**Background**
Levee boards and graziers mow long, steep banks where a ride-on can roll over and a person with a brush cutter tires. They want a radio-controlled, petrol-engined wheeled mower, worked by one person standing on safe ground. The grass hides stones and wire. We expect to sell 50 a year.

**Goals**
- Clear 5000 m² an hour at a walking pace of 4 km/h.
- Work up, down and along banks of 1:2, and keep cutting across the toe and the crest.
- Cross paths with the engine running and the cutters at rest.
- If the radio fails or someone presses a stop button on the machine: cutter drive off and engine stopped within 1 s, machine standing and held within 2 s.
- With the engine dead, hold on the bank, yet let itself be pushed on the flat.

**Constraints**
- Travel power is 1 kW in all. Any electric supply beyond the ignition is 48 V, as on our customers' other machines.
- Dry mass 98 kg, for two people with ramps.
- It rides ready to work on a trailer bed 3.2 m x 2.1 m.
- Any outer end of the frame may be lifted by hand with 250 N. The engine unit takes a jolt of 2 g on top of its weight.
- Rain, mud, and washing with a hose.
- It answers our existing 433 MHz hand transmitter.
- Parts and bought units cost at most 6500 dollars a machine.
- We are a small farm-machinery builder. We weld, saw, turn and mill. Within an hour's drive are foundries, moulders, forges, laser and press shops, gear cutters, platers, rubber and plastics firms, and electronics assemblers.

# The design

**What the bank asks**

I size the drive for 120 kg, with fuel and some growth. On 1:2 the slope pulls 120 x 9.81 x 0.447 = 526 N. Rolling in grass, at a tenth of the load, adds 105 N. On a tyre of 203 mm radius that is 631 x 0.203 / 2 = 64 N m a wheel to climb, and 53 N m to hold. At 4 km/h it takes 700 W, inside the 1 kW.

The mowing rate needs a swath of 1.25 m.

**Three small cutters that follow the ground**

A rigid deck 1.4 m wide, laid across the toe of a 1:2 bank, stands 0.7 x tan 13.3° = 165 mm off the ground in the middle. So the swath is split among heads on hinged arms. Two heads of 530 mm with 90 mm of overlap cut 970 mm, which is too little. Five would be about 2.7 m wide over their castors, too wide for the trailer. Three fit: one on a central spine and one on each wing.

The side heads stand 879 mm apart and the centre head 317 mm ahead. The swath is 879 + 530 = 1409 mm, and the circles miss each other by 12 mm on level ground. Nylon line of 3 mm does the cutting: it gives way at a stone, where a blade would chip or bend its spindle.

Each arm rests on its own castor. The spine pitches 30° each way; with the drive wheels at the toe it needs about 28°. The wings swing 20° down and 30° up. Under the spine's rails, right behind the centre circle, two skids of 14 mm bar run 20 mm above the ground. They carry the spine over a sharp crest, where its castor alone would let the head sink onto the edge.

**Getting power to heads that move**

Belts can't follow these hinges. Electric cutters would put another 3.6 kW through the generator. Flexible shafts of the brush-cutter kind bend with the arms and are cheap. Each carries 1.2 kW, and its tightest bend is R 145 against a limit of R 90.

Speed keeps the core's torque low, so one 72-tooth gear drives three of 45 teeth: 3600 rpm becomes 5760 rpm, at 2 N m each. The core is rated for 5 N m at 3200 rpm, and for 10000 rpm at most. After the 1.24:1 gearhead the line's tips run at 129 m/s. They throw stones, so each head needs a guard, open only toward its neighbours, whose circles pass 12 mm away. The guards are missing. With a wing 20° down, its circle comes 39 mm further in and 31 mm lower, under the centre one. The guards' shape must be worked out for that swing, and so that long grass gets in and doesn't clog them. The splitter's pitch line moves at 21 m/s, so its teeth are helical, in tempered 42CrMo4 that needs no quenching after hobbing and stays true.

A centrifugal clutch would turn the cutters whenever the engine ran fast enough to feed the wheels. An electromagnetic one of 25 N m, above the engine's peak of 18 N m, lets go without current. It slips only at 25 / 1.6 = 15.6 N m on a single core, so a jammed cutter can overload that core, rated for 5: each output needs a slip coupling, whose setting and room must be worked out.

**Wheels driven by wire**

A hydrostatic drive needs pumps, a tank and a cooler. Instead, the engine's flywheel generator gives 1.5 kW at 48 V, and two 500 W motors steer by their difference in speed. Cutters and generator together take 3.6 + 1.5 = 5.1 kW before losses, of the engine's 6 kW; whether the rest covers them must be worked out.

Each motor gives 1.6 N m at 3000 rpm. A worm of 49:1 at 60% efficiency would leave 47 N m, short of the 64. Two spur stages of 13:91 give 1.6 x 49 x 0.94 = 74 N m at 61 rpm, or 4.7 km/h. The pinions and gears are case-hardened 16MnCr5.

A spring-applied 2 N m brake sits on the fast shaft, where it can be small: it holds 2 x 49 = 98 N m at the wheel. Its latching hand lever frees the wheel for pushing.

The wheel shaft runs in one bearing in the reducer's inner half and one at the end of a long horn. With 60 kg on one wheel, a 2 g jolt and 300 N sideways, its 20 mm hub seat bends with 65 + 61 = 126 N m. That is 160 MPa before the keyway's notch, so the shaft is 42CrMo4; its fatigue there must be worked out.

**A light frame of tube**

One bent hoop of 25.4 x 2.5 mm tube carries the engine between the axle and a tail castor. Weight and jolt, 1110 N about 270 mm behind the axle, bend it with 1110 x 270 x 793 / 1063 = 224 N m, or 119 MPa over its two rails. Plates round the axle beam pass the wheels' torque into the hoop.

Lifting the spine's nose with 250 N puts 344 N m on its two rails, 90 MPa. These are S355 with 2 mm walls, because blows on the wings' castors also bend them sideways. Lifting a wing's tip gives 110 MPa in its 1.5 mm rails of S235. Lifting the tail gives the hoop at most 250 x 1163 = 291 N m, or 155 MPa.

**Stopping without relying on the supply**

A run line at 12 V passes through the stop button. When it drops, the clutch lets go, the wheels ramp to rest in 1 s and the brakes close. The ignition is earthed 0.1 s after the drop. The radio may be silent for 0.3 s before the line drops. A second contact of the button earths the magneto directly.

There is no battery to take energy back downhill. Above 56 V a chopper feeds a 3 ohm resistor in the open air, which takes 56² / 3 = 1045 W; the drivers return 850 W at most. A steady descent at a third of the speed returns (526 - 105) x 1.3 / 3 = 182 W, within the resistor's 400 W.

**Making fifty a year**

Moulds and dies would be spread over very few pieces. Frame plates are laser-cut, skids bent from bar, tubes sawn, and all are welded, then zinc-plated; spine and wings have drain holes for the bath. Gear housings are milled and bells turned from 6061. That asks for inside corners a cutter can reach, and for bearing seats cut in as few set-ups as possible. Gears are hobbed. Engine, motors, brakes, clutch, gearheads, flexible shafts, castors and enclosure are catalogue units, which the cost limit favours.

**Cables, assembly and service**

The motors' cables follow the hoop's rails under ties. The engine's lead has one turn of slack, since the engine rocks on rubber. Motors, generator and engine have keyed, sealed plugs.

The frames are welded and plated first. Reducers are built on the bench and bolted to the axle. Clutch and splitter go on the engine before it is lowered in. Spine and wings are pinned on, then the flexible shafts are screwed into the splitter and clamped in the gearheads. Box and wheels come last. A wheel drive comes off as a unit: wheel, four bolts and a plug.

**Check against the brief**

- Mowing rate: not shown on the level and along the bank: 1.41 m x 4 km/h = 5600 m² an hour leaves 11% for turns and overlapping passes, which must be worked out. Going down the bank it is missed, at a third of the speed.
- Bank of 1:2: the torque to climb and to hold is met, 74 N m against 64 and 98 against 53, and so is the spine's travel over toe and crest. At a sharp crest the spine's castor stands 378 mm beyond the centre head and 189 mm lower. On its castor alone the head would sink 189 x 923 / 1301 = 134 mm, while its line runs only 68 mm above the ground, and strike the edge. The skids touch after 20 mm, 620 mm from the spine's hinge, so even the front of the circle sinks only 20 x 1188 / 620 = 38 mm: met. But they hold the head up until the edge is 632 mm ahead of the axle. Just past the crest the rear of the circle then cuts at 68 + 88 / 2 - 23 = 89 mm, and its sides at 68 + 353 / 2 - 32 = 212 mm; at a sharp toe the head stands 134 mm too high. Both are missed. At the toe the front of the circle cuts first, lifted by (378 - 265) / 2 x 1188 / 1301 = 52 mm. Does the buyer accept stubble of 68 + 52 = 120 mm there, rising to 68 + 134 = 202 mm at the circle's sides, and the 89 to 212 mm past the crest? Along the crest, with the edge under a drive wheel 550 mm from the middle, a wing's castor at 823 mm drops (823 - 550) / 2 = 137 mm on an arm of 700 mm. That takes 11° of the wing's 20°: met; crossing a crest aslant takes more and is to be tested. But at that edge, 426 mm from the hinge, the side cutter's line sinks 137 x 426 / 700 = 83 mm, past its 68 mm. Across the crest it sinks at most (20 + 229 / 2) x 341 / 570 = 80 mm, when the edge is under the rear of its circle, 403 mm ahead of the axle. So for sharp crests all three heads are set 25 mm higher on their studs, whose nuts leave room for 28 mm. If only the side heads were raised, a wing 15° down would bring its circle 22 mm further in and 26 mm lower, into the path of the centre head's line. At 68 + 25 = 93 mm the lines clear the edge both ways: met with both drive wheels on top, though they then leave 93 mm of stubble on the level too, 120 + 25 = 145 mm to 202 + 25 = 227 mm at the toe, and 89 + 25 = 114 mm to 212 + 25 = 237 mm past the crest. Does the buyer accept that on banks with sharp crests? With one wheel over the edge the machine leans and the side line sinks further; how far must be worked out. Standing along the bank, even weight 270 mm behind the axle would have to be 550 x 793 / 1063 / 0.5 = 821 mm high to tip it sideways, and the engine's top is at 700 mm: met. Grip, and the engine's oil supply at 26.6 + 3.5 = 30° nose down, are to be tested; its maker must state the tilt it allows. Going down, the tail castor carries only about 20 N by estimate, so the controller cuts speed to a third while the motors feed back. This is the layout's main weakness, and a firm stance going down is missed. The engine must move back until any stop leaves the tail down. The control box stands less than 80 mm behind it, so the box, and if need be the tail, must move too, within the 0.4 m to spare on the trailer; distance, lost grip and the hoop's bending must be worked out.
- Cutters at rest while travelling: met once they have run down; the clutch lets go while the crankshaft still turns the generator.
- Stopping: by its settings the clutch drops at 0.3 s, the ignition at 0.4 s and the wheels stand at 1.3 s; to be tested. That leaves the engine 0.6 s to run down, which must be worked out from its inertia and drag, and may call for a flywheel brake. The cutters run down unbraked. They need a clutch with its own brake, gentle enough for the cores; its torque and its room in the bell must be worked out.
- Holding and pushing with a dead engine: met in the brakes' torque and by their hand levers; the tyres' grip on wet grass is to be tested. With all the weight on the drive wheels, holding takes 0.447 / 0.894 = 0.5 and climbing 631 / (120 x 9.81 x 0.894) = 0.6; the castors' share of the weight raises both. That is more than wet grass usually gives rubber: missed there. The wheels need steel cleats, whose size must be worked out and whose grip and harm to the sod are to be tested.
- 1 kW and 48 V: met at the motors, 2 x 500 W on 48 V. The drivers may draw 2 x 14 x 48 = 1344 W; if the buyer counts it there, their limit must fall to 10 A.
- Mass: missed. The parts add up to about 113 kg dry, an estimate until it is weighed. Will the buyer accept 15 kg more, and the weight of guards, clutch brake, slip couplings and cleats on top, with a winch on the trailer? With fuel that passes the 120 kg I sized the drive for, though its 74 N m can climb with 120 x 74 / 64 = 139 kg.
- Trailer: met, 2.80 m x 1.83 m with the castors swung outward, on 3.2 m x 2.1 m.
- Lifting and jolt: the tubes bend within their steels' limits, at most 155 MPa of 235 in S235 and 90 of 355 in S355. The spine's twist when a wing is lifted, the hinges, the engine's cradle, welds and rubber mounts are to be tested.
- Rain and washing: box, brakes and stop station are IP65; the whole machine is to be tested.
- Transmitter: a 433 MHz aerial is fitted; the receiver must be matched to the transmitter's code, and range is to be tested.
- Cost: not costed; the parts must be priced against the 6500 dollars before release. Catalogue drives, brush-cutter parts and the absence of moulds serve it.

**Bare cutters, light tail, slipping tyres**

The model below has no guards, clutch brake, slip couplings or cleats yet, and its engine still stands too far forward. These five hold up its release, and so do the pricing of its parts and the buyer's answers on stubble and mass.

design.py (build123d, millimetres) builds the pieces and their assembly, and ends with product, the parts list, where each made piece names the folder of its shop programs. Its other words: bodies: what moves as one, the first standing still; joins: how the copies of a body hold; joints: a tree, each at 0 in the pose drawn; stops: copies that meet at the end of a range; couples: gears, screws, belts and cables; rolls: how it runs on the floor; cables: drawn only; order: each copy with the way it comes from, and how far; show: about six seconds of the product at work; along: threaded on before the wire is fixed; yearly: how many are made in a year; spec: the ratings, loads, sizes and flows of such a product; drives: what moves each axis; tools: tool points with their payload. Part 1 of 4:

FILE: design.py
"""Radio-controlled levee mower: one engine drives three line cutters through flexible shafts, and two wheel motors through its generator.

The cutters lead at -x, the tail castor follows at +x, and the machine's left is -y.
"""
import math

from build123d import *


def sin(degrees):
    return math.sin(math.radians(degrees))


def cos(degrees):
    return math.cos(math.radians(degrees))


def tan(degrees):
    return math.tan(math.radians(degrees))


def circle_of(across, count, start=0, centre=(0, 0)):
    """Evenly spaced points on a pitch circle."""
    return [(centre[0] + across / 2 * cos(start + k * 360 / count), centre[1] + across / 2 * sin(start + k * 360 / count)) for k in range(count)]


def corners_of(length, width, centre=(0, 0)):
    """The four points of a rectangular hole pattern."""
    return [(centre[0] + i * length / 2, centre[1] + j * width / 2) for i in (-1, 1) for j in (-1, 1)]


def shaft_line(start, *steps, lead=0.5):
    """The (radius, z) line of a stepped shaft from steps (diameter, end), with a lead-in at each end and shoulder."""
    line, sizes = [], [0, *(d for d, _ in steps), 0]
    for k, (d, end) in enumerate(steps):
        line += [(d / 2 - lead, start), (d / 2, start + lead)] if d - sizes[k] >= 6 * lead else [(d / 2, start)]
        line += [(d / 2, end - lead), (d / 2 - lead, end)] if d - sizes[k + 2] >= 6 * lead else [(d / 2, end)]
        start = end
    return line


def bore_line(start, *steps, lead=0.5, lip=0):
    """The (radius, z) line of a stepped bore from steps (diameter, end), with a lead-in at each mouth but those of a lip's diameter."""
    line, sizes = [], [math.inf, *(d for d, _ in steps), math.inf]
    for k, (d, end) in enumerate(steps):
        line += [(d / 2 + lead, start), (d / 2, start + lead)] if sizes[k] - d >= 6 * lead and d != lip else [(d / 2, start)]
        line += [(d / 2, end - lead), (d / 2 + lead, end)] if sizes[k + 2] - d >= 6 * lead and d != lip else [(d / 2, end)]
        start = end
    return line


SIDES = (-1, 1)  # left, right
PLATE = 4.76  # lugs, seats and cradle
HEAVY_PLATE = 6.35
EAR_PLATE = 19.05  # the hinges' ears, which are bored and tapped
TUBE_WALL, TUBE_CORNER = 1.5, 0.5  # and the radius inside
VENT = 6  # drain holes of the plated weldments
CLEAR = {3: 3.4, 4: 4.5, 5: 5.5, 6: 6.6, 8: 9, 10: 11}  # clearance holes by thread
PRESS, SLIP, TIGHT = 0.03, 0.02, 0.02  # interference of the reducers' gears and the bushes; clearance of keyed hubs; interference of dowels and fixed outer rings
HUB_PRESS = 0.04  # the wheel hubs grip by this; their keys are a reserve
K5, FLOAT = 0.01, 0.3  # interference of pressed inner rings; end float of the lay, wheel, main and output shafts, which outlasts the gaskets' set
GASKET, GASKET_PLAY = 0.5, 0.4  # its thickness, and its clearance round spigots and dowels
PLUG_RING = (10.2, 14, 1)  # DIN 7603 for M10
COARSE = {4: 0.7, 5: 0.8, 6: 1, 8: 1.25, 10: 1.5, 16: 2}  # pitches by thread
DOWEL, DOWEL_SLIP, DOWEL_DRILL = (5, 16), 5.03, 4.8
DOWEL_PRESSED, DOWEL_FREE = 9, 8  # depths of its two holes
KEYS = {3: (3, 1.8, 1.4), 4: (4, 2.5, 1.8), 5: (5, 3, 2.3), 6: (6, 3.5, 2.8), 8: (7, 4, 3.3)}  # DIN 6885 A by width: height, depth in shaft, in hub
CIRCLIPS = {12: (1, 11.5, 1.1), 18: (1.2, 17, 1.3)}  # DIN 471 by shaft: thickness, groove diameter, groove width
BEARINGS = {6001: (12, 28, 8, 17.1), 6002: (15, 32, 9, 20.4), 6004: (20, 42, 12, 27), 6205: (25, 52, 15, 33.6)}  # ISO 15: bore, outside, width, inner ring
SEALS = {10: 22, 15: 26, 25: 40}  # DIN 3760 by shaft: outside
SEAL_WIDTH = 7
RECESS = {6002: 24, 6004: 32}  # under a blind seat, clear of the inner ring
BACKLASH = 0.08
GEAR_BOSS = 40

# Drive wheels: 16x8-7 tyre on a 7 inch rim
TYRE_R = 203
TYRE_WIDTH = 190
TRACK = 1100
KNOB = (20, 17, 8)  # along, across, high
KNOB_PITCHES = 30
CROWN_R = 135
RIM_SEAT_R = 89
RIM_FLANGE_R = 105
RIM_WIDTH = 164
RIM_SHEET = 2
WHEEL_BOLTS = circle_of(90, 4, 45)
WHEEL_PILOT = 45

# Chassis: x to the tail from the axle, leaning nose down
CHASSIS_LEAN = 7
BEAM = 38.1
BEAM_WALL = 2
HOOP_TUBE = 25.4
HOOP_WALL = 2.5
HOOP_R = 155
HOOP_CENTRE = 1008
HOOP_TAPER = 5
HOOP_STRAIGHT = 1024
SLEEVE = (31.75, 3, 95)  # outside, wall, length
HOOP_Z = -(BEAM + SLEEVE[0]) / 2
TAIL_FRONT = 982
TAIL_RISE = 6  # the plate's underside above the hoop's centre line
TAIL_R = HOOP_R - math.sqrt(HOOP_TUBE**2 / 4 - TAIL_RISE**2) - 0.1
TAIL_SWIVEL = 1067
TAIL_HOLES = (75, 90)
TAIL_WHEEL_R = 130  # 3.00-4 tyre
TAIL_TRAIL = 92
TAIL_TURN = 25
TAIL_DROP = (TYRE_R - TAIL_WHEEL_R + (TAIL_SWIVEL + TAIL_TRAIL * cos(TAIL_TURN)) * sin(CHASSIS_LEAN)) / cos(CHASSIS_LEAN) + HOOP_Z + TAIL_RISE
CROSS_TUBE = 19.05
RIVET_NUT_HOLE, RIVET_NUT_HEAD, RIVET_NUT_THREAD = 7, 1, (-3, -11.5)  # for M5 blind rivet nuts, as set
REAR_CROSS_X = 885
REAR_CROSS_LENGTH = 400
AXLE_PLATE = 100
AXLE_BOLTS = corners_of(72, 72)
COLLAR_WEB, COLLAR_PLAY = 11, 0.4  # of the plates that slide over the axle beam


def rail_y(x):
    """Half the hoop's width over its centre line, x behind the axle."""
    return HOOP_R / cos(HOOP_TAPER) + (HOOP_CENTRE - x) * tan(HOOP_TAPER)


# Wheel reducer: z outward along the axle from its mounting face, y up to the motor
REDUCER_Y = 320
BEAM_LENGTH = 2 * (REDUCER_Y - HEAVY_PLATE)
PINION_TEETH, WHEEL_TEETH, SHIFT = 13, 91, 0.35
FIRST_MODULE, SECOND_MODULE = 1.25, 1.5
LAY_Y = SECOND_MODULE * (PINION_TEETH + WHEEL_TEETH) / 2
MOTOR_Y = LAY_Y + FIRST_MODULE * (PINION_TEETH + WHEEL_TEETH) / 2
REDUCER_LOBES = [(0, 0, 76.5), (0, LAY_Y, 65), (0, MOTOR_Y, 46)]  # x, y, radius
REDUCER_WALL = 5
REDUCER_FLOOR, REDUCER_SPLIT, REDUCER_ROOF, REDUCER_DEPTH = 16, 35, 56, 73.5
EAR_R, EAR_BLEND = 7.5, 8
REDUCER_SCREWS = [(side * x, y) for side in SIDES for x, y in ((50, -58), (69.5, 54), (39.5, 173))]
REDUCER_TAP = 14
REDUCER_DOWELS = [(side * 56.5, 116) for side in SIDES]
REDUCER_POCKETS = [(side * 40, 72, 36) for side in SIDES]  # x, y, diameter
INNER_POCKETS = [(48, 0, 42), (-48, 0, 42), (0, -48, 42), *REDUCER_POCKETS]
RIM_POCKET = (61, 16, 12, 62)  # radius, width, upper and lower angle under the level
POCKET_DEPTH = 12
MOTOR_SPIGOT, MOTOR_FACE = 40, 76
MOTOR_HOLES = circle_of(60, 4, 45)
MOTOR_SCREWS = [(x, MOTOR_Y + y) for x, y in MOTOR_HOLES]
MOTOR_SCREW_HEAD, MOTOR_SCREW_SINK = 11, 7
INPUT_WAY = 14
MOTOR_R = 70
MOTOR_ENDS = (-150, -105, -20)  # cap, body and flange begin
MOTOR_SHAFT = (12, 18)
MOTOR_KEY = (4, MOTOR_SHAFT[0], 10, 12)  # DIN 6885 A: width, shaft, middle, length
MOTOR_TIE_BOLTS = circle_of(120, 4, 0)
RUN_OUT_D, RUN_OUT_Z = 5, 16.5  # the hole in which the input pinion's blind keyway ends; it also vents the socket
BRAKE_D, BRAKE_LENGTH, BRAKE_CAP, BRAKE_TAP = 76, 37, 5, 10
RELEASE_Z, RELEASE_REACH, RELEASE_RANGE = 17, 95, (0, 10)  # the brake's hand lever: its pivot, its length, and its swing to where it latches
BRAKE_SCREWS = circle_of(66, 3, 90, (0, MOTOR_Y))
BRAKE_KEY = (3, 10, 85.5, 10)  # width, shaft, middle, length
INPUT_FLOAT = 0.5  # end float of the input pinion, between the motor shaft's shoulder and the floor of its bearing's seat
HORN_SPIGOT, HORN_FACE, HORN_FLANGE, HORN_LIP, HORN_TAP = 60, 100, 8, 27, 13.5
HORN_SCREWS = circle_of(82, 4, 45)
HORN_BEARING_Z, HORN_SEAL_Z, HORN_END = 165, 187.5, 190
REDUCER_PLUG = (0, -61)
WHEEL_GEAR_Z, LAY_GEAR_Z, INPUT_TEETH_Z, LAY_TEETH_Z = (18, 36, 40), (41, 54), (40, 55), (17.5, 41)
WHEEL_GEAR_KEY, LAY_KEY, HUB_KEY = (8, 25, 28.5, 20), (5, 16, 47.7, 12), (6, 20, 210.5, 32)
WHEEL_GEAR = (SECOND_MODULE, WHEEL_TEETH, -SHIFT, WHEEL_GEAR_Z, 25, 8, (circle_of(86, 6, 30), 36), 0)  # module, teeth, shift, faces, bore, key, lightening holes, helix
LAY_GEAR = (FIRST_MODULE, WHEEL_TEETH, -SHIFT, LAY_GEAR_Z, 16, 5, (circle_of(71, 6, 30), 30), 0)
SHAFT_BAR = 31.75
HUB_THREAD = (16, 13)  # and its relief
HUB_Z = (193, 218, TRACK / 2 - REDUCER_Y - RIM_SHEET, 233)  # barrel, flange, wheel seat, end


def tip_d(module, teeth, shift=0, helix=0):
    return module * (teeth / cos(helix) + 2 + 2 * shift)


INPUT_PINION = shaft_line(2, (20, 24), (13.5, INPUT_TEETH_Z[0]), (tip_d(FIRST_MODULE, PINION_TEETH, SHIFT), INPUT_TEETH_Z[1]), (13.5, REDUCER_ROOF), (12 + K5, 64), (10, 94))
LAY_SHAFT = shaft_line(7, (15 + K5, REDUCER_FLOOR), (16.5, LAY_TEETH_Z[0]), (tip_d(SECOND_MODULE, PINION_TEETH, SHIFT), LAY_TEETH_Z[1]), (16 + PRESS, REDUCER_ROOF), (15 + K5, 65))
WHEEL_SHAFT = shaft_line(4, (20 + K5, REDUCER_FLOOR), (25 + PRESS, WHEEL_GEAR_Z[2]), (SHAFT_BAR, HORN_BEARING_Z), (25 + K5, HUB_Z[0]), (HUB_KEY[1] + HUB_PRESS, HUB_Z[3] - 4.5),
                         (HUB_THREAD[1], HUB_Z[3] - 0.5), (HUB_THREAD[0], HUB_Z[3] + 25))
HORN = shaft_line(REDUCER_DEPTH - 4, (HORN_SPIGOT - 0.03, REDUCER_DEPTH + GASKET), (HORN_FACE, REDUCER_DEPTH + HORN_FLANGE), (62, HORN_END))
HORN_BORE = bore_line(REDUCER_DEPTH - 4, (53, HORN_BEARING_Z - 1), (52, HORN_BEARING_Z + 15 + FLOAT), (SEALS[25], HORN_SEAL_Z), (HORN_LIP, HORN_END), lip=HORN_LIP)
HUB = shaft_line(HUB_Z[0], (40, HUB_Z[1]), (110, HUB_Z[2]), (WHEEL_PILOT - 0.2, HUB_Z[3]))
HUB_BORE = bore_line(HUB_Z[0], (HUB_KEY[1], HUB_Z[3]))

# Engine: x along the crankshaft, which passes over the axle at CRANK_Z
CRANK_Z = 371
ENGINE_LEAN = 3.5
PTO_X = 217
PTO_SHAFT = (25, 63, 25)  # the stock shaft: diameter, length from the flange, depth of the M8 thread in its end
FOOT_Z, FOOT_THICK = -133, 11
FEET_X = 306
FEET = corners_of(103, 196, (FEET_X, 0))
MOUNT = (30, 20, 20)  # rubber mounts: diameter, height, studs
CYLINDER_X, CYLINDER_LEAN = 280, 15
CRADLE_X = (232, 412)
CRADLE_WINDOW = (50, 130)
CRADLE_RELIEF = (32, 100)  # depth and width of the cut-out in its rear edge, where the fan shroud dips as the engine rocks on its mounts
CRADLE_RADIUS = 6
CRADLE_LEG = 52
CRADLE_TOE = 32  # past the rail
U_BOLT_X = (231, 356)  # on the chassis
U_BOLT_SPAN, U_BOLT_LEG = 31.4, 31
CONNECTORS = {23: (27, 12, 56), 12: (20, 8, 48)}  # sealed circular plugs by thread: grip, thread's length, length

# Clutch and splitter: z forward along the crankshaft from SPLITTER_X, y up
SPLITTER_X = 197
PTO_Z = SPLITTER_X - PTO_X  # the engine's flange: SAE, four M8 on 127
SPLIT_MODULE, MAIN_TEETH, OUTPUT_TEETH, HELIX = 1.5, 72, 45, 15  # tempered and not quenched, so that they run true at 21 m/s; the flanks bear 265 MPa at full power
SPLIT_CENTRES = SPLIT_MODULE * (MAIN_TEETH + OUTPUT_TEETH) / 2 / cos(HELIX)
OUTPUT_ANGLES = (150, 30, 270)  # to the left, right and centre cutters: the upper shafts cross
CASE_CORNER, CASE_WALL = 48, 6
CASE_BACK, CASE_FLOOR, CASE_SPLIT, CASE_FRONT = 72, 77, 102, 116.5
CASE_BOSS_R = 8
CASE_APOTHEM = SPLIT_CENTRES * cos(30) + CASE_CORNER
CASE_SCREWS = circle_of(2 * (CASE_APOTHEM - CASE_BOSS_R), 6)
CASE_DOWELS = [circle_of(2 * (SPLIT_CENTRES + CASE_CORNER - CASE_BOSS_R), 1, angle)[0] for angle in (210, 330)]
COVER_POCKETS = circle_of(164, 3, 90)
COVER_POCKET = (66, 8)
COVER_PLUGS = [(0, 123), (46, -90)]  # breather and filler; oil level, at which the lower gear dips on a bank too
DRAIN = (0, -124)  # in the case's back
ENGINE_SCREWS = circle_of(127, 4, 45)
ENGINE_PILOT, PILOT_LENGTH = 104, 3
BELL_FLANGE, BELL_RIM, BELL_D, BELL_SPIGOT, BELL_LIP = PTO_Z + 12, 146, 112, 56, 27
BELL_NOTCH = (12.7, 9.5)  # width, depth: it holds the clutch's coil against turning, lets its lead out, and drains the bell
BELL_FACE = CASE_BACK - GASKET
BELL_SCREWS = circle_of(84, 4, 45)
CASE_TAP, BELL_TAP, OUTPUT_TAP = 13, 11, 10.5  # depths of the blind threads
OUTPUT_WAY = 27  # through the cover, inside the bearings' outer rings
CLUTCH_D, CLUTCH_HUB, CLUTCH_NOSE = 96, 40, 32
CLUTCH_Z = (PTO_Z + 6, 14, 22, 28, 44, 48)  # coil, rotor, armature and its hub begin; the ends of that hub and of the rotor's nose
CRANK_END = PTO_Z + PTO_SHAFT[1]
CRANK_KEY = (8, PTO_SHAFT[0], 15, 45)
DRIVE_PINS = circle_of(60, 3, 60)  # the heads of three M8 screws in the armature drive the main shaft through cushions
CUSHION = (13, 20, 9, 24, 1)  # bore, outside, length, flange, its thickness
COUPLING_D, COUPLING_Z = 88, (45.5, 54.5)  # the main shaft's flange
BELL_ROOM, MAIN_SEAL_Z, OUTPUT_SEAL_Z = 56, 57.6, 159
MAIN_FACE, GEAR_Z = 15, (82.5, 100.5)  # the main gear's width; the output gears' faces, which overhang it evenly
MAIN_GEAR_Z = (sum(GEAR_Z) + MAIN_FACE) / 2  # its front; its boss points back to the bearing
MAIN_WASHER = (18, 25, 1.5)  # DIN 988, between boss and bearing
MAIN_KEY, OUTPUT_KEY = (6, 18, 89, 18), (4, 12, sum(GEAR_Z) / 2, 16)
MAIN_GEAR = (SPLIT_MODULE, MAIN_TEETH, 0, (0, MAIN_FACE, MAIN_GEAR_Z - CASE_FLOOR - MAIN_WASHER[2]), MAIN_KEY[1], MAIN_KEY[0], (circle_of(70, 6, 30), 24), HELIX)
OUTPUT_GEAR = (SPLIT_MODULE, OUTPUT_TEETH, 0, GEAR_Z, OUTPUT_KEY[1], OUTPUT_KEY[0], None, -HELIX)
CLUTCH_BELL = shaft_line(PTO_Z, (BELL_RIM, BELL_FLANGE), (BELL_D, BELL_FACE), (BELL_SPIGOT - 0.03, CASE_FLOOR))
CLUTCH_BELL_BORE = bore_line(PTO_Z, (ENGINE_PILOT, BELL_ROOM), (BELL_LIP, MAIN_SEAL_Z), (SEALS[25], CASE_FLOOR - 12 - FLOAT), (42, CASE_FLOOR), lip=BELL_LIP)
MAIN_SHAFT = shaft_line(COUPLING_Z[0], (COUPLING_D, COUPLING_Z[1]), (25, CASE_FLOOR - 12), (20 + K5, CASE_FLOOR), (MAIN_KEY[1] - SLIP, CASE_SPLIT + GASKET), (15, 111.5))
MAIN_SHAFT_RECESS = [(CLUTCH_NOSE / 2 + 1, COUPLING_Z[0]), (CLUTCH_NOSE / 2 + 1, CLUTCH_Z[5] + 1), (8.5, CLUTCH_Z[5] + 1), (8.5, 54)]  # over the clutch's nose and its screw
OUTPUT_SPIGOT, OUTPUT_FACE, OUTPUT_FLANGE, OUTPUT_NOSE = (42, 4), 72, 7, 204
OUTPUT_SCREWS = 60
FERRULE_THREAD = (20, 1.5, 15)  # diameter, pitch, depth
FERRULE_CORE = FERRULE_THREAD[0] - FERRULE_THREAD[1]
OUTPUT_BEARINGS = (CASE_FRONT - OUTPUT_SPIGOT[1], 142.5)
OUTPUT_BELL = [*shaft_line(OUTPUT_BEARINGS[0] + FLOAT, (OUTPUT_SPIGOT[0] - 0.03, CASE_FRONT + GASKET), (OUTPUT_FACE, CASE_FRONT + OUTPUT_FLANGE)),
               (24, CASE_FRONT + OUTPUT_FLANGE), (21, 158), (15, 180), (15, OUTPUT_NOSE - 1), (14, OUTPUT_NOSE)]
OUTPUT_BELL_BORE = bore_line(OUTPUT_BEARINGS[0] + FLOAT, (32, OUTPUT_BEARINGS[1] + 9 + FLOAT), (SEALS[15], OUTPUT_SEAL_Z), (FERRULE_CORE, OUTPUT_NOSE - FERRULE_THREAD[2]), (FERRULE_THREAD[0], OUTPUT_NOSE))
OUTPUT_SHAFT = shaft_line(79.5, (12 - SLIP, GEAR_Z[1]), (15 + K5, OUTPUT_BEARINGS[0] + 9), (19, OUTPUT_BEARINGS[1]), (15 + K5, 186))
OUTPUT_GROOVE = GEAR_Z[0] - CIRCLIPS[12][2]

# Flexible shafts: 8 mm core with square ends in a 22 mm hose, ferrules M20 x 1.5
HOSE_D, CORE_D, SQUARE, SOCKET_DEPTH = 22, 8, 6.4, 12
SOCKET_PILOT, PILOT_DEPTH = 6.6, 16  # with room for the broach's chips
SLIDING_SOCKET, CORE_FLOAT = (35, 60), 7  # along the gearhead's neck: the core's long square slides there, so far each way
FERRULE = (26, 48, 12)  # diameter, length, thread

# Cutter frame
CASTOR_HEIGHT, CASTOR_R, CASTOR_TRAIL = 140, 50, 42
CASTOR_HOLES = (80, 60)
FRAME_Z = CASTOR_HEIGHT + PLATE  # the tubes' underside
RAIL_W, SPINE_H, WING_H = 19.05, 38.1, 25.4
SPINE_WALL = 2  # of the spine's rails, which take the blows on the wings' castors
SPINE_TIP, SPINE_ROOT, SPINE_NOSE, SPINE_TAPER = -1470, -95, 140, 2.5
HINGE_Z = FRAME_Z + SPINE_H / 2
PITCH_X, PITCH_Y, PITCH_RANGE = -62, 130, (-30, 30)  # the toe of a 1:2 bank takes 28 degrees
WING_X, WING_GAP, WING_RANGE = -653, 18, (-20, 30)
WING_LUG_X = 131  # the lugs' inner faces
BUSH = (10, 16, 8, 22, 3)  # bore, outside, length, flange, its thickness
HINGE_PLAY = 0.6  # a side
PIVOT_SHOULDER, PIVOT_SEAT = 20, 10  # the pivot screw's shoulder, and how much of it is let into the ear
HINGE_FOOT = 34  # where lugs and ears are welded to the spine's tubes, from one corner of the tube to the other
STOP_HEAD, STOP_PLAY, STOP_WEB = 13, 0.3, 7  # a screw's head in each ear runs in an arc slot of its lug, whose ends stop it
SLOT_RIM = STOP_HEAD / 2 + STOP_PLAY + STOP_WEB
WING_STOP, PITCH_STOP = (32, -5), (50, -30)  # the screw's radius from the pivot, and its angle above the level
WING_EAR_X = WING_LUG_X - BUSH[4] - HINGE_PLAY  # the ears' outer faces
WING_ROOT = 12  # from the hinge to the root bar
WING_LENGTH, WING_WIDTH = 765, 152
WING_HEAD, WING_CASTOR = 316, 700
SPINE_HEAD, SPINE_CASTOR = -985, -1405
SEAT_LAND = 7  # left beside each plate for its weld
CASTOR_SEAT, HEAD_SEAT, HEAD_SLOT = 106, 112, 56
SKID = (14, 110, 30)  # bent bars behind the centre cutter's circle: diameter, length between the legs' middles, bend
SKID_X, SKID_GAP = -657, 20  # their middle, and their height above level ground


def spine_y(x):
    """Half the spine's width over its rails."""
    return SPINE_NOSE / 2 + (x - SPINE_TIP) * tan(SPINE_TAPER)


# Cutter heads: z up from the carrier's top, the drive comes in from +x
CARRIER_Z, CARRIER = 98, 100
STUDS = corners_of(76, 76)
STUD_LENGTH = 190
GEARHEAD_SPIGOT = 38
GEARHEAD_SCREWS = circle_of(52, 3, 60)
NECK_Z, NECK_ANGLE, NECK_LENGTH = 42, 30, 100
DRIVE_TUBE_D = 25.4  # for the one-inch clamp of a brush-cutter gearhead
DRIVE_TUBE = shaft_line(62, (DRIVE_TUBE_D, 195))
DRIVE_TUBE_BORE = bore_line(62, (15.875, 175), (FERRULE_CORE, 195 - FERRULE_THREAD[2]), (FERRULE_THREAD[0], 195))
HEAD_TOP, HEAD_WEB, HEAD_BOTTOM, HEAD_D, HEAD_CUP = -16, -22, -42, 120, 96
CUTTER_HEAD = [(HEAD_D / 2 - 5, HEAD_BOTTOM), (HEAD_D / 2, HEAD_BOTTOM + 5), (HEAD_D / 2, HEAD_TOP - 5), (HEAD_D / 2 - 5, HEAD_TOP)]
SPLINE = (11, 14, 3)  # ISO 14, 6 x 11 x 14: bore, outside, width; it drives the head, so that the nut takes no torque
CUTTER_HEAD_BORE = bore_line(HEAD_BOTTOM, (HEAD_CUP, HEAD_WEB), (SPLINE[0], HEAD_TOP))
LINE_Z, LINE_D, LINE_HOLE, LINE_MOUTH, LINE_R = -30, 3, 3.3, 5, 265

# Control box: z up from its underside
BOX = (275, 210, 55, 80)  # length, width, joint, top
BOX_WALL = 3
BOX_LEAN = 5  # back from the chassis
BOX_SPAN = 235
BOX_BOLTS = corners_of(BOX_SPAN, 160)
LID_SCREWS = corners_of(BOX[0] + 9, 176)
PANEL = (255, 196, 3.04)
PANEL_TOP = BOX_WALL + PANEL[2]
BOARD, BOARD_HOLE, BOARD_CORNER, STANDOFF = 1.6, 3.2, 2, 10
STANDOFF_HOLE, STUD_HOLE = 4.2, 4  # for self-clinching M3 standoffs and M4 studs
BOARD_Z = BOX_WALL + STANDOFF
POWER_BOARD, POWER_AT = (72, 92), (-19, -48)
CONTROL_BOARD, CONTROL_AT = (88, 92), (65, -48)
BOARD_INSET = 5
DRIVER, DRIVERS_AT = (76, 58, 34), [(-48, 37), (58, 37)]
REGULATOR, REGULATOR_AT = (40, 62, 32), (-82, -48)
RESISTOR, RESISTOR_Y = (BOX_SPAN - 14, 60, 30), 125  # in the open air, under the two cross tubes
MODULE_LUG = (12, 2.5)  # the modules' screw lugs: reach, thickness
GLAND_Z = 30
GLANDS = {"generator": Plane((-BOX[0] / 2, -70, GLAND_Z), (0, -1, 0), (-1, 0, 0)), "left motor": Plane((-BOX[0] / 2, 24, GLAND_Z), (0, -1, 0), (-1, 0, 0)),
          "right motor": Plane((48, BOX[1] / 2, GLAND_Z), (-1, 0, 0), (0, 1, 0)), "resistor": Plane((-BOX[0] / 2, 80, GLAND_Z), (0, -1, 0), (-1, 0, 0)),
          "engine": Plane((-BOX[0] / 2, -34, GLAND_Z), (0, -1, 0), (-1, 0, 0)), "stop": Plane((-20, BOX[1] / 2, GLAND_Z), (-1, 0, 0), (0, 1, 0))}
GLAND_THREADS = {"generator": 16, "left motor": 16, "right motor": 16, "resistor": 16, "engine": 12, "stop": 12}
LOOP_R, LOOP_PITCH, LOOP_REACH, LOOP_LEAN = 25, 16, 50, 45  # the engine cable's service loop: its middle from the wall, and its lean to the left
METER_AT, METER, METER_BEZEL = (-93, -55), (27, 46), (33, 52)
AERIAL_AT = (80, 38)  # x and z on the far wall
WALL_SEAL, WALL_SEAL_FREE = 0.8, 1  # flat rubber seals, squeezed and free
BONDED_SEAL = (5.7, 7.4, 10, 1)  # lip, steel ring inside and outside, thickness
POWER_PLUGS = {"supply": (-26, 0), "left driver": (-13, 37), "right driver": (13, 37), "control": (30, 12), "resistor": (29, -14)}
CONTROL_PLUGS = {"supply": (-37, 12), "left driver": (-22, 40), "right driver": (1, 40), "run": (22, 40), "engine": (-37, -12), "meter": (-38, 2), "aerial": (38, -3)}

# Stop station: on a post on the right rail, with its head level with the tank
POST_X, POST = 380, (-12, 288)  # its place on the chassis; its ends above the rail's centre line
STATION, STATION_WALL = (68, 27, 53), 2.5  # square, joint, top
STATION_SCREWS = corners_of(40, 54)
STATION_GLANDS = [Plane((STATION[0] / 2, side * 12, STATION[1] / 2), (0, 1, 0), (1, 0, 0)) for side in SIDES]  # to the magneto, to the box


def board_holes(size, at=(0, 0)):
    return corners_of(size[0] - 2 * BOARD_INSET, size[1] - 2 * BOARD_INSET, at)


def lug_holes(size, at=(0, 0)):
    """A module's two screw holes, beyond the ends of its longer side."""
    reach = max(size[:2]) / 2 + MODULE_LUG[0] / 2 + 1
    return [(at[0] + side * reach, at[1]) if size[0] > size[1] else (at[0], at[1] + side * reach) for side in SIDES]


PANEL_STANDOFFS = board_holes(POWER_BOARD, POWER_AT) + board_holes(CONTROL_BOARD, CONTROL_AT)
PANEL_STUDS = [*lug_holes(DRIVER, DRIVERS_AT[0]), *lug_holes(DRIVER, DRIVERS_AT[1]), *lug_holes(REGULATOR, REGULATOR_AT)]

# Where the sub-assemblies stand
CHASSIS = Pos(0, 0, TYRE_R) * Rot(0, -CHASSIS_LEAN, 0)
ENGINE = Pos(0, 0, CRANK_Z) * Rot(0, -ENGINE_LEAN, 0)
SPLITTER = ENGINE * Plane((SPLITTER_X, 0, 0), (0, -1, 0), (-1, 0, 0)).location
CYLINDER = Plane((CYLINDER_X, 0, 0), (1, 0, 0), (0, -cos(CYLINDER_LEAN), sin(CYLINDER_LEAN)))
REAR_CROSS = CHASSIS * Pos(REAR_CROSS_X, 0, HOOP_Z - HOOP_TUBE / 2 - CROSS_TUBE / 2 * (cos(BOX_LEAN) + sin(BOX_LEAN)) + 0.2) * Rot(0, BOX_LEAN, 0)
FRONT_CROSS_LENGTH = 2 * (rail_y(REAR_CROSS_X - BOX_SPAN * cos(BOX_LEAN)) - HOOP_TUBE / 2 / cos(HOOP_TAPER)) - 0.2


def on_rail(x, side):
    """A place on the hoop's centre line, with its x along the rail."""
    return CHASSIS * Pos(x, side * rail_y(x), HOOP_Z) * Rot(0, 0, -side * HOOP_TAPER)


# The cradle's legs slope so that the tapered, leaning rails lie flat along them.
CRADLE_SLOPE = math.degrees(math.atan(sin(CHASSIS_LEAN - ENGINE_LEAN) / tan(HOOP_TAPER)))
CRADLE_Z = FOOT_Z - MOUNT[1]
CRADLE_RAILS = [(ENGINE.inverse() * on_rail(x, 1)).position for x in U_BOLT_X]
CRADLE_KNEE = CRADLE_RAILS[0].Y - (CRADLE_Z - CRADLE_RAILS[0].Z + HOOP_TUBE / 2 / cos(CRADLE_SLOPE)) / tan(CRADLE_SLOPE)
CRADLE_SETBACK = (CRADLE_RADIUS + PLATE) * tan(CRADLE_SLOPE / 2)
CRADLE_FLAT = CRADLE_KNEE - CRADLE_SETBACK  # half the top's flat width
CRADLE_CLAMPS = [(p.X, (p.Y - CRADLE_KNEE) * cos(CRADLE_SLOPE) + (CRADLE_Z - p.Z) * sin(CRADLE_SLOPE) - CRADLE_SETBACK) for p in CRADLE_RAILS]  # along, and down the leg
CRADLE_SKEW = math.degrees(math.atan2(CRADLE_CLAMPS[1][1] - CRADLE_CLAMPS[0][1], CRADLE_CLAMPS[1][0] - CRADLE_CLAMPS[0][0]))
CRADLE_HOLES = [point for clamp in CRADLE_CLAMPS for point in circle_of(U_BOLT_SPAN, 2, 90 + CRADLE_SKEW, clamp)]
CRADLE_LEG_PLANE = Plane((0, CRADLE_KNEE + CRADLE_SETBACK * cos(CRADLE_SLOPE), CRADLE_Z - CRADLE_SETBACK * sin(CRADLE_SLOPE)), (1, 0, 0), (0, sin(CRADLE_SLOPE), cos(CRADLE_SLOPE)))


# ---------------------------------------------------------------- sketches and features used by many pieces

UP = (Align.CENTER, Align.CENTER, Align.MIN)
DOWN = (Align.CENTER, Align.CENTER, Align.MAX)


def half_section(outside, inside=None):
    """The section of a round piece from its outside and inside (radius, z) lines."""
    inside = inside or [(0, z) for r, z in (outside[0], outside[-1]) if r]
    with BuildSketch(Plane.XZ) as section:
        Polygon(*outside, *reversed(inside), align=None)
    return section.sketch


def belt_round(lobes, z=0, inset=0):
    """The outline drawn tight round circles (x, y, radius), which are listed anticlockwise."""
    lobes = [(Vector(x, y), r - inset) for x, y, r in lobes]
    normals = []
    for (a, ra), (b, rb) in zip(lobes, lobes[1:] + lobes[:1]):
        normals.append((b - a).normalized().rotate(Axis.Z, -math.degrees(math.acos((ra - rb) / (b - a).length))))
    with BuildSketch(Plane.XY.offset(z)) as outline:
        with BuildLine():
            for k, (centre, r) in enumerate(lobes):
                following, next_r = lobes[(k + 1) % len(lobes)]
                TangentArc(centre + normals[k - 1] * r, centre + normals[k] * r, tangent=normals[k - 1].rotate(Axis.Z, 90))
                Line(centre + normals[k] * r, following + normals[k] * next_r)
        make_face()
    return outline.sketch


def gear_outline(module, teeth, shift, z, helix=0):
    """Involute teeth cut by a hob of 20 degrees, the first on +x."""
    pitch, pressure = module * teeth / 2 / cos(helix), math.atan(tan(20) / cos(helix))
    base, tip, root = pitch * math.cos(pressure), pitch + module * (1 + shift), pitch - module * (1.25 - shift)
    foot = max(base, root)

    def flank(r, side, turn):
        roll = math.acos(min(base / r, 1))
        half = (math.pi / 2 + 2 * shift * tan(20) - BACKLASH / module) / teeth + math.tan(pressure) - pressure - math.tan(roll) + roll
        return Vector(r, 0).rotate(Axis.Z, turn + side * math.degrees(half))

    edges = []
    for k in range(teeth):
        turn, step = k * 360 / teeth, 360 / teeth
        for side in SIDES:
            edges.append(Edge.make_three_point_arc(*(flank(r, side, turn) for r in (foot, (foot + tip) / 2, tip))))
            if root < foot:
                edges.append(Edge.make_line(flank(root, side, turn), flank(foot, side, turn)))
        edges.append(Edge.make_three_point_arc(flank(tip, -1, turn), Vector(tip, 0).rotate(Axis.Z, turn), flank(tip, 1, turn)))
        edges.append(Edge.make_three_point_arc(flank(root, 1, turn), Vector(root, 0).rotate(Axis.Z, turn + step / 2), flank(root, -1, turn + step)))
    return Face(Wire(edges)).moved(Pos(0, 0, z))


def bores(points, d, start, end, mode=Mode.SUBTRACT):
    """Round holes (or bosses) along z."""
    with Locations(*[(x, y, (start + end) / 2) for x, y in points]):
        Cylinder(d / 2, abs(end - start), mode=mode)


def stepped_bore(at, line):
    """A bore of that (radius, z) line."""
    revolve(half_section(line).moved(Pos(*at)), Axis((*at, 0), (0, 0, 1)), mode=Mode.SUBTRACT)


def blind_holes(points, d, drill, face, depth, beyond):
    """Holes of d, whose drill goes beyond their depth and ends in its point."""
    way, end = math.copysign(1, depth), face + depth
    for at in points:
        stepped_bore(at, [(d / 2, face), (d / 2, end), (drill / 2, end), (drill / 2, end + beyond * way), (0, end + (beyond + drill / 2 * tan(20)) * way)])


def tapped_blind(points, d, face, depth):
    """Blind tapped holes from a face at z, depth along z; the tap drill goes two pitches further."""
    blind_holes(points, d, d - COARSE[d], face, depth, 2 * COARSE[d])


def dowel_holes(points, d, face, depth):
    blind_holes(points, d, DOWEL_DRILL, face, depth, 1)


def spigot_seat(at, d, face, depth):
    """A bore with a lead-in, from a face at z and depth along z."""
    stepped_bore(at, [(d / 2 + 0.5, face), (d / 2, face + math.copysign(0.5, depth)), (d / 2, face + depth)])


def bearing_seat(at, number, face, way, tight=0, play=0):
    """A blind seat, with a recess that clears the inner ring."""
    _, outside, width, _ = BEARINGS[number]
    spigot_seat(at, outside - tight, face, way * (width + play))
    bores([at], RECESS[number], face, face + way * (width + play + 1))


def key_seat(width, shaft, z, length):
    """A DIN 6885 keyway in a shaft, on +x."""
    _, depth, _ = KEYS[width]
    with BuildSketch(Plane.YZ.offset(shaft / 2 - depth)) as seat:
        with Locations((0, z)):
            SlotOverall(length, width, rotation=90)
    extrude(seat.sketch, amount=depth + 1, mode=Mode.SUBTRACT)


def keyway(width, bore):
    """A DIN 6885 keyway through a hub, on +x."""
    Box(bore / 2 + KEYS[width][2], width, 600, align=(Align.MIN, Align.CENTER, Align.CENTER), mode=Mode.SUBTRACT)


def circlip_groove(shaft, z):
    _, root, width = CIRCLIPS[shaft]
    revolve(half_section([(shaft, z), (shaft, z + width)], [(root / 2, z), (root / 2, z + width)]), Axis.Z, mode=Mode.SUBTRACT)


def sawn_tube(width, height, wall, length, mitre=(0, 0)):
    """Box tube along x, its length on the centre line; a positive mitre shortens the +y side at that end."""
    with BuildSketch(Plane.YZ) as section:
        RectangleRounded(width, height, wall + TUBE_CORNER)
        RectangleRounded(width - 2 * wall, height - 2 * wall, TUBE_CORNER, mode=Mode.SUBTRACT)
    extrude(section.sketch, amount=length / 2 + width, both=True)
    for side, angle in zip(SIDES, mitre):
        split(bisect_by=Plane((side * length / 2, 0, 0), z_dir=(-side * cos(angle), -sin(angle), 0)))


def stop_at(stop, turn=0):
    """Where an ear's stop screw stands from the pivot, when the ear has turned so far."""
    radius, angle = stop
    return radius * cos(angle + turn), radius * sin(angle + turn)


def stop_slot(stop, turns):
    """The arc slot whose ends the stop screw's head meets at the two ends of the range."""
    radius, angle = stop
    short = math.degrees(STOP_PLAY / radius)
    with BuildSketch() as slot:
        with BuildLine(mode=Mode.PRIVATE):
            arc = CenterArc((0, 0), radius, angle + turns[0] + short, turns[1] - turns[0] - 2 * short)
        SlotArc(arc.edge(), STOP_HEAD + 2 * STOP_PLAY)
    return slot.sketch


def hinge_lug(lobes, stop, turns):
    """The outer plate of a hinge, round its pivot: it holds the bush, and its slot ends the travel."""
    with BuildSketch() as outline:
        add(belt_round(lobes))
        add(stop_slot(stop, turns), mode=Mode.SUBTRACT)
        Circle(BUSH[1] / 2, mode=Mode.SUBTRACT)  # H7 housing for a sintered bush, ISO 2795
    return outline.sketch


def hinge_ear(lobes, stop, mirrored):
    """The inner plate of a hinge, round its pivot: it is tapped for both screws, and bored from its outer face for the pivot screw's shoulder."""
    with BuildPart() as ear:
        extrude(belt_round(lobes), amount=EAR_PLATE)
        bores([(0, 0), stop_at(stop)], 8, 0, EAR_PLATE)
        spigot_seat((0, 0), BUSH[0], EAR_PLATE, -PIVOT_SEAT)
        if mirrored:
            mirror(about=Plane.XY.offset(EAR_PLATE / 2), mode=Mode.REPLACE)
    return ear.part


def round_gasket(outside, spigot, screws, thread):
    with BuildPart() as gasket:
        with BuildSketch():
            Circle(outside / 2)
            Circle((spigot + GASKET_PLAY) / 2, mode=Mode.SUBTRACT)
            with Locations(*screws):
                Circle(CLEAR[thread] / 2, mode=Mode.SUBTRACT)
        extrude(amount=GASKET)
    return gasket.part


# ---------------------------------------------------------------- chassis

HOOP_BEND = Vector(HOOP_CENTRE + HOOP_R * sin(HOOP_TAPER), -HOOP_R * cos(HOOP_TAPER))
HOOP_HEADING = Vector(cos(HOOP_TAPER), sin(HOOP_TAPER))
HOOP_START = HOOP_BEND - HOOP_HEADING * HOOP_STRAIGHT


def make_hoop():
    with BuildPart() as hoop:
        with BuildLine() as path:
            Line(HOOP_START, HOOP_BEND)
            ThreePointArc(HOOP_BEND, (HOOP_CENTRE + HOOP_R, 0), (HOOP_BEND.X, -HOOP_BEND.Y))
            Line((HOOP_BEND.X, -HOOP_BEND.Y), (HOOP_START.X, -HOOP_START.Y))
        with BuildSketch(Plane(HOOP_START, z_dir=HOOP_HEADING)):
            Circle(HOOP_TUBE / 2)
            Circle(HOOP_TUBE / 2 - HOOP_WALL, mode=Mode.SUBTRACT)
        sweep(path=path.line)
    return hoop.part


def make_hoop_sleeve():
    outside, wall, length = SLEEVE
    with BuildPart() as sleeve:
        with BuildSketch(Plane.YZ):
            Circle(outside / 2)
            Circle(outside / 2 - wall, mode=Mode.SUBTRACT)
        extrude(amount=length)
    return sleeve.part


def make_axle_beam():
    with BuildPart() as beam:
        sawn_tube(BEAM, BEAM, BEAM_WALL, BEAM_LENGTH)
    return beam.part


def make_axle_plate():
    with BuildPart() as plate:
        with BuildSketch():
            RectangleRounded(AXLE_PLATE, AXLE_PLATE, 12)
            Circle(2 * VENT, mode=Mode.SUBTRACT)
            with Locations(*AXLE_BOLTS):
                Circle(CLEAR[8] / 2, mode=Mode.SUBTRACT)
        extrude(amount=HEAVY_PLATE)
    return plate.part


def make_tail_plate():
    front_y = rail_y(TAIL_FRONT) - (HOOP_R - TAIL_R) / cos(HOOP_TAPER)
    x, y = HOOP_CENTRE + TAIL_R * sin(HOOP_TAPER), TAIL_R * cos(HOOP_TAPER)
    with BuildPart() as plate:
        with BuildSketch():
            with BuildLine():
                Polyline((x, y), (TAIL_FRONT, front_y), (TAIL_FRONT, -front_y), (x, -y))
                ThreePointArc((x, -y), (HOOP_CENTRE + TAIL_R, 0), (x, y))
            make_face()
            with Locations(*corners_of(*TAIL_HOLES, (TAIL_SWIVEL, 0))):
                Circle(CLEAR[10] / 2, mode=Mode.SUBTRACT)
        extrude(amount=PLATE)
    return plate.part


CROSS_HOLES, RESISTOR_HOLE = [(y, 0) for _, y in BOX_BOLTS[:2]], (-RESISTOR_Y, 0)


def cross_tube(length, mitre):
    with BuildPart() as tube:
        sawn_tube(CROSS_TUBE, CROSS_TUBE, TUBE_WALL, length, (mitre, mitre))
        bores(CROSS_HOLES, RIVET_NUT_HOLE, 0, CROSS_TUBE)
        bores([RESISTOR_HOLE], RIVET_NUT_HOLE, -CROSS_TUBE, 0)
    return tube.part


def make_front_cross_tube():
    return cross_tube(FRONT_CROSS_LENGTH, HOOP_TAPER)


def make_rear_cross_tube():
    return cross_tube(REAR_CROSS_LENGTH, 0)


def beam_collar(beam):
    """The four corners (x, y, radius) of a plate round the axle beam."""
    return [(*tuple((beam * Pos(*corner)).position)[:2], 8) for corner in corners_of(*[BEAM + 2 * (COLLAR_WEB - 8)] * 2)]


def make_pitch_lug():
    """Slides over the axle beam."""
    beam = Location((-PITCH_X, TYRE_R - HINGE_Z), CHASSIS_LEAN)
    collar, rim = beam_collar(beam), [(*stop_at(PITCH_STOP, turn), SLOT_RIM) for turn in (PITCH_RANGE[0], PITCH_RANGE[0] / 2)]
    with BuildPart() as lug:
        with BuildSketch():
            add(hinge_lug([(0, 0, 16), *rim, collar[2], collar[3], collar[1]], PITCH_STOP, PITCH_RANGE))
            with Locations(beam):
                RectangleRounded(BEAM + COLLAR_PLAY, BEAM + COLLAR_PLAY, BEAM_WALL, mode=Mode.SUBTRACT)
        extrude(amount=PLATE)
    return lug.part


GUSSET_Y = (SLEEVE[0] + PLATE) / 2


def make_sleeve_gusset():
    """Slides over the axle beam and is welded all round it, and along the sleeve's outer side: it takes the wheel's torque into the hoop."""
    beam = Pos((BEAM / 2 - GUSSET_Y * sin(HOOP_TAPER)) / cos(HOOP_TAPER), -HOOP_Z)
    collar = beam_collar(beam)
    with BuildPart() as gusset:
        with BuildSketch():
            add(belt_round([collar[0], (8, -2, 6), (SLEEVE[2] - 8, -2, 6), (SLEEVE[2] - 8, 6, 6), collar[3], collar[1]]))
            with Locations(beam):
                RectangleRounded((BEAM + COLLAR_PLAY) / cos(HOOP_TAPER) + PLATE * tan(HOOP_TAPER), BEAM + COLLAR_PLAY, BEAM_WALL, mode=Mode.SUBTRACT)
        extrude(amount=PLATE)
    return gusset.part


def make_stop_post():
    with BuildPart() as post:
        sawn_tube(CROSS_TUBE, CROSS_TUBE, TUBE_WALL, POST[1] - POST[0])
    return post.part


def make_stop_plate():
    with BuildPart() as plate:
        with BuildSketch():
            RectangleRounded(54, STATION[0], 5)
            Circle(VENT / 2, mode=Mode.SUBTRACT)
        extrude(amount=PLATE)
        bores(STATION_SCREWS, 4, 0, PLATE)
    return plate.part


def cradle_legs():
    """One side's two legs, along the crankshaft and down from the bend."""
    (front_x, front_y), (rear_x, rear_y) = CRADLE_CLAMPS
    half, web = CRADLE_LEG / 2, 14
    outline = [(CRADLE_X[0], 0), (CRADLE_X[1], 0), (CRADLE_X[1], web), (rear_x + half, rear_y), (rear_x + half, rear_y + CRADLE_TOE), (rear_x - half, rear_y + CRADLE_TOE), (rear_x - half, rear_y),
               (CRADLE_X[1] - CRADLE_LEG - 8, web + 8), (CRADLE_X[0] + CRADLE_LEG, web + 8), (front_x + half, front_y), (front_x + half, front_y + CRADLE_TOE), (front_x - half, front_y + CRADLE_TOE),
               (front_x - half, front_y), (CRADLE_X[0], web)]
    with BuildSketch() as legs:
        Polygon(*outline, align=None)
        fillet(legs.vertices().filter_by_position(Axis.Y, 1, 200), 8)
        with Locations(*CRADLE_HOLES):
            Circle(CLEAR[6] / 2, mode=Mode.SUBTRACT)
    return legs.sketch


def cradle_top():
    with BuildSketch() as top:
        with Locations((sum(CRADLE_X) / 2, 0)):
            Rectangle(CRADLE_X[1] - CRADLE_X[0], 2 * CRADLE_FLAT)
            RectangleRounded(*CRADLE_WINDOW, 20, mode=Mode.SUBTRACT)
        with Locations((CRADLE_X[1], 0)):
            RectangleRounded(2 * CRADLE_RELIEF[0], CRADLE_RELIEF[1], 20, mode=Mode.SUBTRACT)
        with Locations(*FEET):
            Circle(CLEAR[8] / 2, mode=Mode.SUBTRACT)
    return top.sketch


def make_engine_cradle():
    with BuildPart() as cradle:
        extrude(CRADLE_LEG_PLANE * cradle_legs(), amount=PLATE, dir=-CRADLE_LEG_PLANE.z_dir)
        with BuildSketch(Plane.XZ.offset(-CRADLE_FLAT)):
            with Locations((sum(CRADLE_X) / 2, CRADLE_Z - PLATE / 2)):
                Rectangle(CRADLE_X[1] - CRADLE_X[0], PLATE)
        revolve(axis=Axis((0, CRADLE_FLAT, CRADLE_Z - PLATE - CRADLE_RADIUS), (-1, 0, 0)), revolution_arc=CRADLE_SLOPE)
        mirror(about=Plane.XZ)
        extrude(Pos(0, 0, CRADLE_Z) * cradle_top(), amount=-PLATE)
    return cradle.part


# ---------------------------------------------------------------- spine and wings

SPINE_RAIL = (SPINE_ROOT - SPINE_TIP - RAIL_W) / cos(SPINE_TAPER)
NOSE_MITRE, ROOT_MITRE = 45 - SPINE_TAPER / 2, 45 + SPINE_TAPER / 2
NOSE_BAR = 2 * spine_y(SPINE_TIP) - RAIL_W * tan(NOSE_MITRE)
ROOT_BAR = 2 * spine_y(SPINE_ROOT) - RAIL_W * tan(ROOT_MITRE)
WING_RAIL = WING_LENGTH - RAIL_W / 2 - WING_ROOT - WING_H
WING_BAR, TIP_BAR = 2 * (WING_EAR_X - EAR_PLATE), WING_WIDTH - RAIL_W


def make_spine_rail():
    with BuildPart() as rail:
        sawn_tube(RAIL_W, SPINE_H, SPINE_WALL, SPINE_RAIL, (NOSE_MITRE, ROOT_MITRE))
    return rail.part


def end_bar(height, length, mitre):
    """Closes a pair of rails; a hole in its inner wall drains the frame."""
    with BuildPart() as bar:
        sawn_tube(RAIL_W, height, TUBE_WALL, length, (mitre, mitre))
        with Locations(Plane.XZ):
            Cylinder(VENT / 2, RAIL_W, align=DOWN, mode=Mode.SUBTRACT)
    return bar.part


def make_spine_nose():
    return end_bar(SPINE_H, NOSE_BAR, NOSE_MITRE)


def make_spine_root():
    return end_bar(SPINE_H, ROOT_BAR, ROOT_MITRE)


def hinge_foot(reach):
    """The upper and the lower corner of a plate that is welded to a tube, reach from the pivot toward -x."""
    return [(1 - reach, side * (HINGE_FOOT / 2 - 1), 1) for side in (1, -1)]


def make_spine_ear(mirrored=False):
    """In line with a rail; its tail passes under the axle beam."""
    return hinge_ear([*hinge_foot(PITCH_X - SPINE_ROOT), (*stop_at(PITCH_STOP), 11), (0, 0, HINGE_FOOT / 2)], PITCH_STOP, mirrored)

def make_mirrored_spine_ear():
    return make_spine_ear(mirrored=True)


def make_wing_lug():
    rim = [(*stop_at(WING_STOP, turn), SLOT_RIM) for turn in (WING_RANGE[0], sum(WING_RANGE) / 2, WING_RANGE[1])]
    with BuildPart() as lug:
        extrude(hinge_lug([*hinge_foot(WING_GAP), *rim], WING_STOP, WING_RANGE), amount=PLATE)
    return lug.part


def make_wing_ear(mirrored=False):
    """Caps the wing's root bar, with a land round it for the weld."""
    inner, _, outer, upper = corners_of(WING_H, WING_H, (WING_ROOT + WING_H / 2, (WING_H - SPINE_H) / 2))
    return hinge_ear([(0, 0, 11), (*inner, 4), (*outer, 4), (*upper, 4)], WING_STOP, mirrored)


def make_mirrored_wing_ear():
    return make_wing_ear(mirrored=True)


def make_wing_rail():
    with BuildPart() as rail:
        sawn_tube(RAIL_W, WING_H, TUBE_WALL, WING_RAIL, (0, 45))
    return rail.part


def make_wing_tip():
    return end_bar(WING_H, TIP_BAR, 45)


def make_wing_root():
    with BuildPart() as bar:
        sawn_tube(WING_H, WING_H, TUBE_WALL, WING_BAR)
        bores([(0, 0)], VENT, -WING_H, 0)
    return bar.part


def seat(length, widths, holes, slot=0):
    """A plate under a pair of rails that run along x; widths are the frame's at its two ends."""
    front, rear = (width / 2 - SEAT_LAND for width in widths)
    with BuildPart() as plate:
        with BuildSketch() as outline:
            Polygon((-length / 2, -front), (length / 2, -rear), (length / 2, rear), (-length / 2, front), align=None)
            if slot:
                with Locations((length / 2, 0)):
                    SlotCenterToCenter(length, slot, mode=Mode.SUBTRACT)
            fillet(outline.vertices().filter_by(lambda v: abs(v.X) > length / 4 + 2), 4)
            with Locations(*holes):
                Circle(CLEAR[8] / 2, mode=Mode.SUBTRACT)
        extrude(amount=PLATE)
    return plate.part


def spine_widths(x, length):
    return [2 * spine_y(x + side * length / 2) for side in SIDES]


def make_spine_castor_plate():
    return seat(CASTOR_SEAT, spine_widths(SPINE_CASTOR, CASTOR_SEAT), corners_of(*reversed(CASTOR_HOLES)))


def make_spine_head_plate():
    return seat(HEAD_SEAT, spine_widths(SPINE_HEAD, HEAD_SEAT), STUDS, HEAD_SLOT)


def make_spine_skid():
    """A bar bent to a U, welded under a rail: it carries the spine over the edge of a crest."""
    d, length, bend = SKID
    sole = SKID_GAP + d / 2 - FRAME_Z
    with BuildPart() as skid:
        with BuildLine() as path:
            FilletPolyline((-length / 2, 0, 0), (-length / 2, 0, sole), (length / 2, 0, sole), (length / 2, 0, 0), radius=bend)
        with BuildSketch(Plane((-length / 2, 0, 0), z_dir=(0, 0, -1))):
            Circle(d / 2)
        sweep(path=path.line)
    return skid.part


def make_wing_castor_plate():
    return seat(CASTOR_SEAT, (WING_WIDTH, WING_WIDTH), corners_of(*reversed(CASTOR_HOLES)))


def make_wing_head_plate():
    return seat(HEAD_SEAT, (WING_WIDTH, WING_WIDTH), STUDS, HEAD_SLOT)


# ---------------------------------------------------------------- cutter heads and flexible shafts

NECK = Plane((0, 0, NECK_Z), (0, 1, 0), (cos(NECK_ANGLE), 0, sin(NECK_ANGLE)))


def make_head_carrier():
    with BuildPart() as carrier:
        with BuildSketch():
            RectangleRounded(CARRIER, CARRIER, 12)
            Circle(GEARHEAD_SPIGOT / 2 + 0.15, mode=Mode.SUBTRACT)
        extrude(amount=HEAVY_PLATE)
        bores(STUDS, 8, 0, HEAVY_PLATE)
        bores(GEARHEAD_SCREWS, CLEAR[5], 0, HEAVY_PLATE)
    return carrier.part


def make_drive_tube():
    with BuildPart() as tube:
        revolve(half_section(DRIVE_TUBE, DRIVE_TUBE_BORE), Axis.Z)
    return tube.part


def splines(z, play=0):
    """The six straight splines of the spindle, less their play."""
    _, outside, width = SPLINE
    with BuildSketch(Plane.XY.offset(z)) as section:
        for angle in (0, 60, 120):
            Rectangle(outside - 10 * play, width - play, rotation=angle)
    return section.sketch


def make_cutter_head():
    with BuildPart() as head:
        revolve(half_section(CUTTER_HEAD, CUTTER_HEAD_BORE), Axis.Z)
        extrude(splines(HEAD_WEB), amount=HEAD_TOP - HEAD_WEB, mode=Mode.SUBTRACT)
        with Locations(Plane.YZ.shift_origin((0, 0, LINE_Z))):
            Cylinder(LINE_HOLE / 2, HEAD_D + 2, mode=Mode.SUBTRACT)
        with Locations(*[Plane((side * HEAD_D / 2, 0, LINE_Z), z_dir=(-side, 0, 0)) for side in SIDES]):  # countersunk, so that no edge cuts the line
            Cone(LINE_MOUTH / 2, LINE_HOLE / 2, (LINE_MOUTH - LINE_HOLE) / 2, align=UP, mode=Mode.SUBTRACT)
    return head.part


def make_cutting_line():
    """Threaded out through both sides of the head and bowed round the spindle nut; a knot inside each wall takes that end's pull."""
    with BuildPart() as line:
        with BuildLine(Plane.XY.offset(LINE_Z)) as path:
            FilletPolyline((-LINE_R, 0), (-33, 0), (-13, 18), (13, 18), (33, 0), (LINE_R, 0), radius=14)
        with BuildSketch(Plane.YZ.shift_origin((0, 0, LINE_Z)).offset(-LINE_R)):
            Circle(LINE_D / 2)
        sweep(path=path.line)
        with Locations(*[Location((side * (HEAD_CUP / 2 - 3.8), 0, LINE_Z), (0, 90, 0)) for side in SIDES]):
            Sphere(4)  # a knot
    return line.part


def make_gearhead():
    with BuildPart() as case:
        revolve(half_section([(GEARHEAD_SPIGOT / 2, -HEAVY_PLATE), (GEARHEAD_SPIGOT / 2, 0), (32, 0), (32, 12), (26, 16), (26, 50), (22, 61), (12, 67)]), Axis.Z)
        with Locations(NECK.offset(14)):
            Cone(21, 17, 40, align=UP)
            Cylinder(17, NECK_LENGTH - 14, align=UP)
        with Locations(NECK.offset(84) * Pos(0, 22, 0)):  # clamp ears
            Box(18, 16, 26)
        with Locations(NECK.offset(84) * Pos(0, 24, 0) * Rot(0, 90, 0)):
            Cylinder(2.5, 18, mode=Mode.SUBTRACT)
            Cylinder(CLEAR[5] / 2, 9, align=UP, mode=Mode.SUBTRACT)
        with Locations(NECK.offset(DRIVE_TUBE[0][1])):
            Cylinder(DRIVE_TUBE_D / 2 + 0.02, 60, align=UP, mode=Mode.SUBTRACT)
            Cylinder(9.2, 6.1, align=DOWN, mode=Mode.SUBTRACT)
            Cylinder(7.1, 50, align=DOWN, mode=Mode.SUBTRACT)
            Box(2, 40, 60, align=(Align.CENTER, Align.MIN, Align.MIN), mode=Mode.SUBTRACT)
        with Locations(NECK.offset(6)):
            Cylinder(10.6, 18.1, align=UP, mode=Mode.SUBTRACT)
        stepped_bore((0, 0), [(7.6, -HEAVY_PLATE), (7.6, 28), (13, 28), (13, 62.1)])
        bores(GEARHEAD_SCREWS, 5, 0, 11)
    return case.part


def make_gearhead_spindle():
    """M10 x 1.25 left-hand under its splines, as on brush cutters."""
    root, web = SPLINE[0] / 2 - 0.02, HEAD_WEB + 0.5
    with BuildPart() as spindle:
        revolve(half_section([(4.4, -35), (5, -34.4), (5, web), (root, web), (root, HEAD_TOP), (19, HEAD_TOP), (19, -8), (7.5, -8), (7.5, 28), (5, 28), (5, 54.5), (8.1, 54.5), (12.5, 61.2), (12.5, 62)]), Axis.Z)
        extrude(splines(web, 2 * SLIP), amount=HEAD_TOP - web)
    return spindle.part


def make_gearhead_pinion():
    floor, mouth = SLIDING_SOCKET
    with BuildPart() as pinion:
        revolve(half_section([(6.6, 13.4), (10.2, 20.6), (9, 24), (7, 24), (7, mouth - 4), (9, mouth - 4), (9, mouth)]), Axis.Z)
        with Locations((0, 0, mouth)):
            Box(SQUARE, SQUARE, mouth - floor, align=DOWN, mode=Mode.SUBTRACT)
    return pinion.part
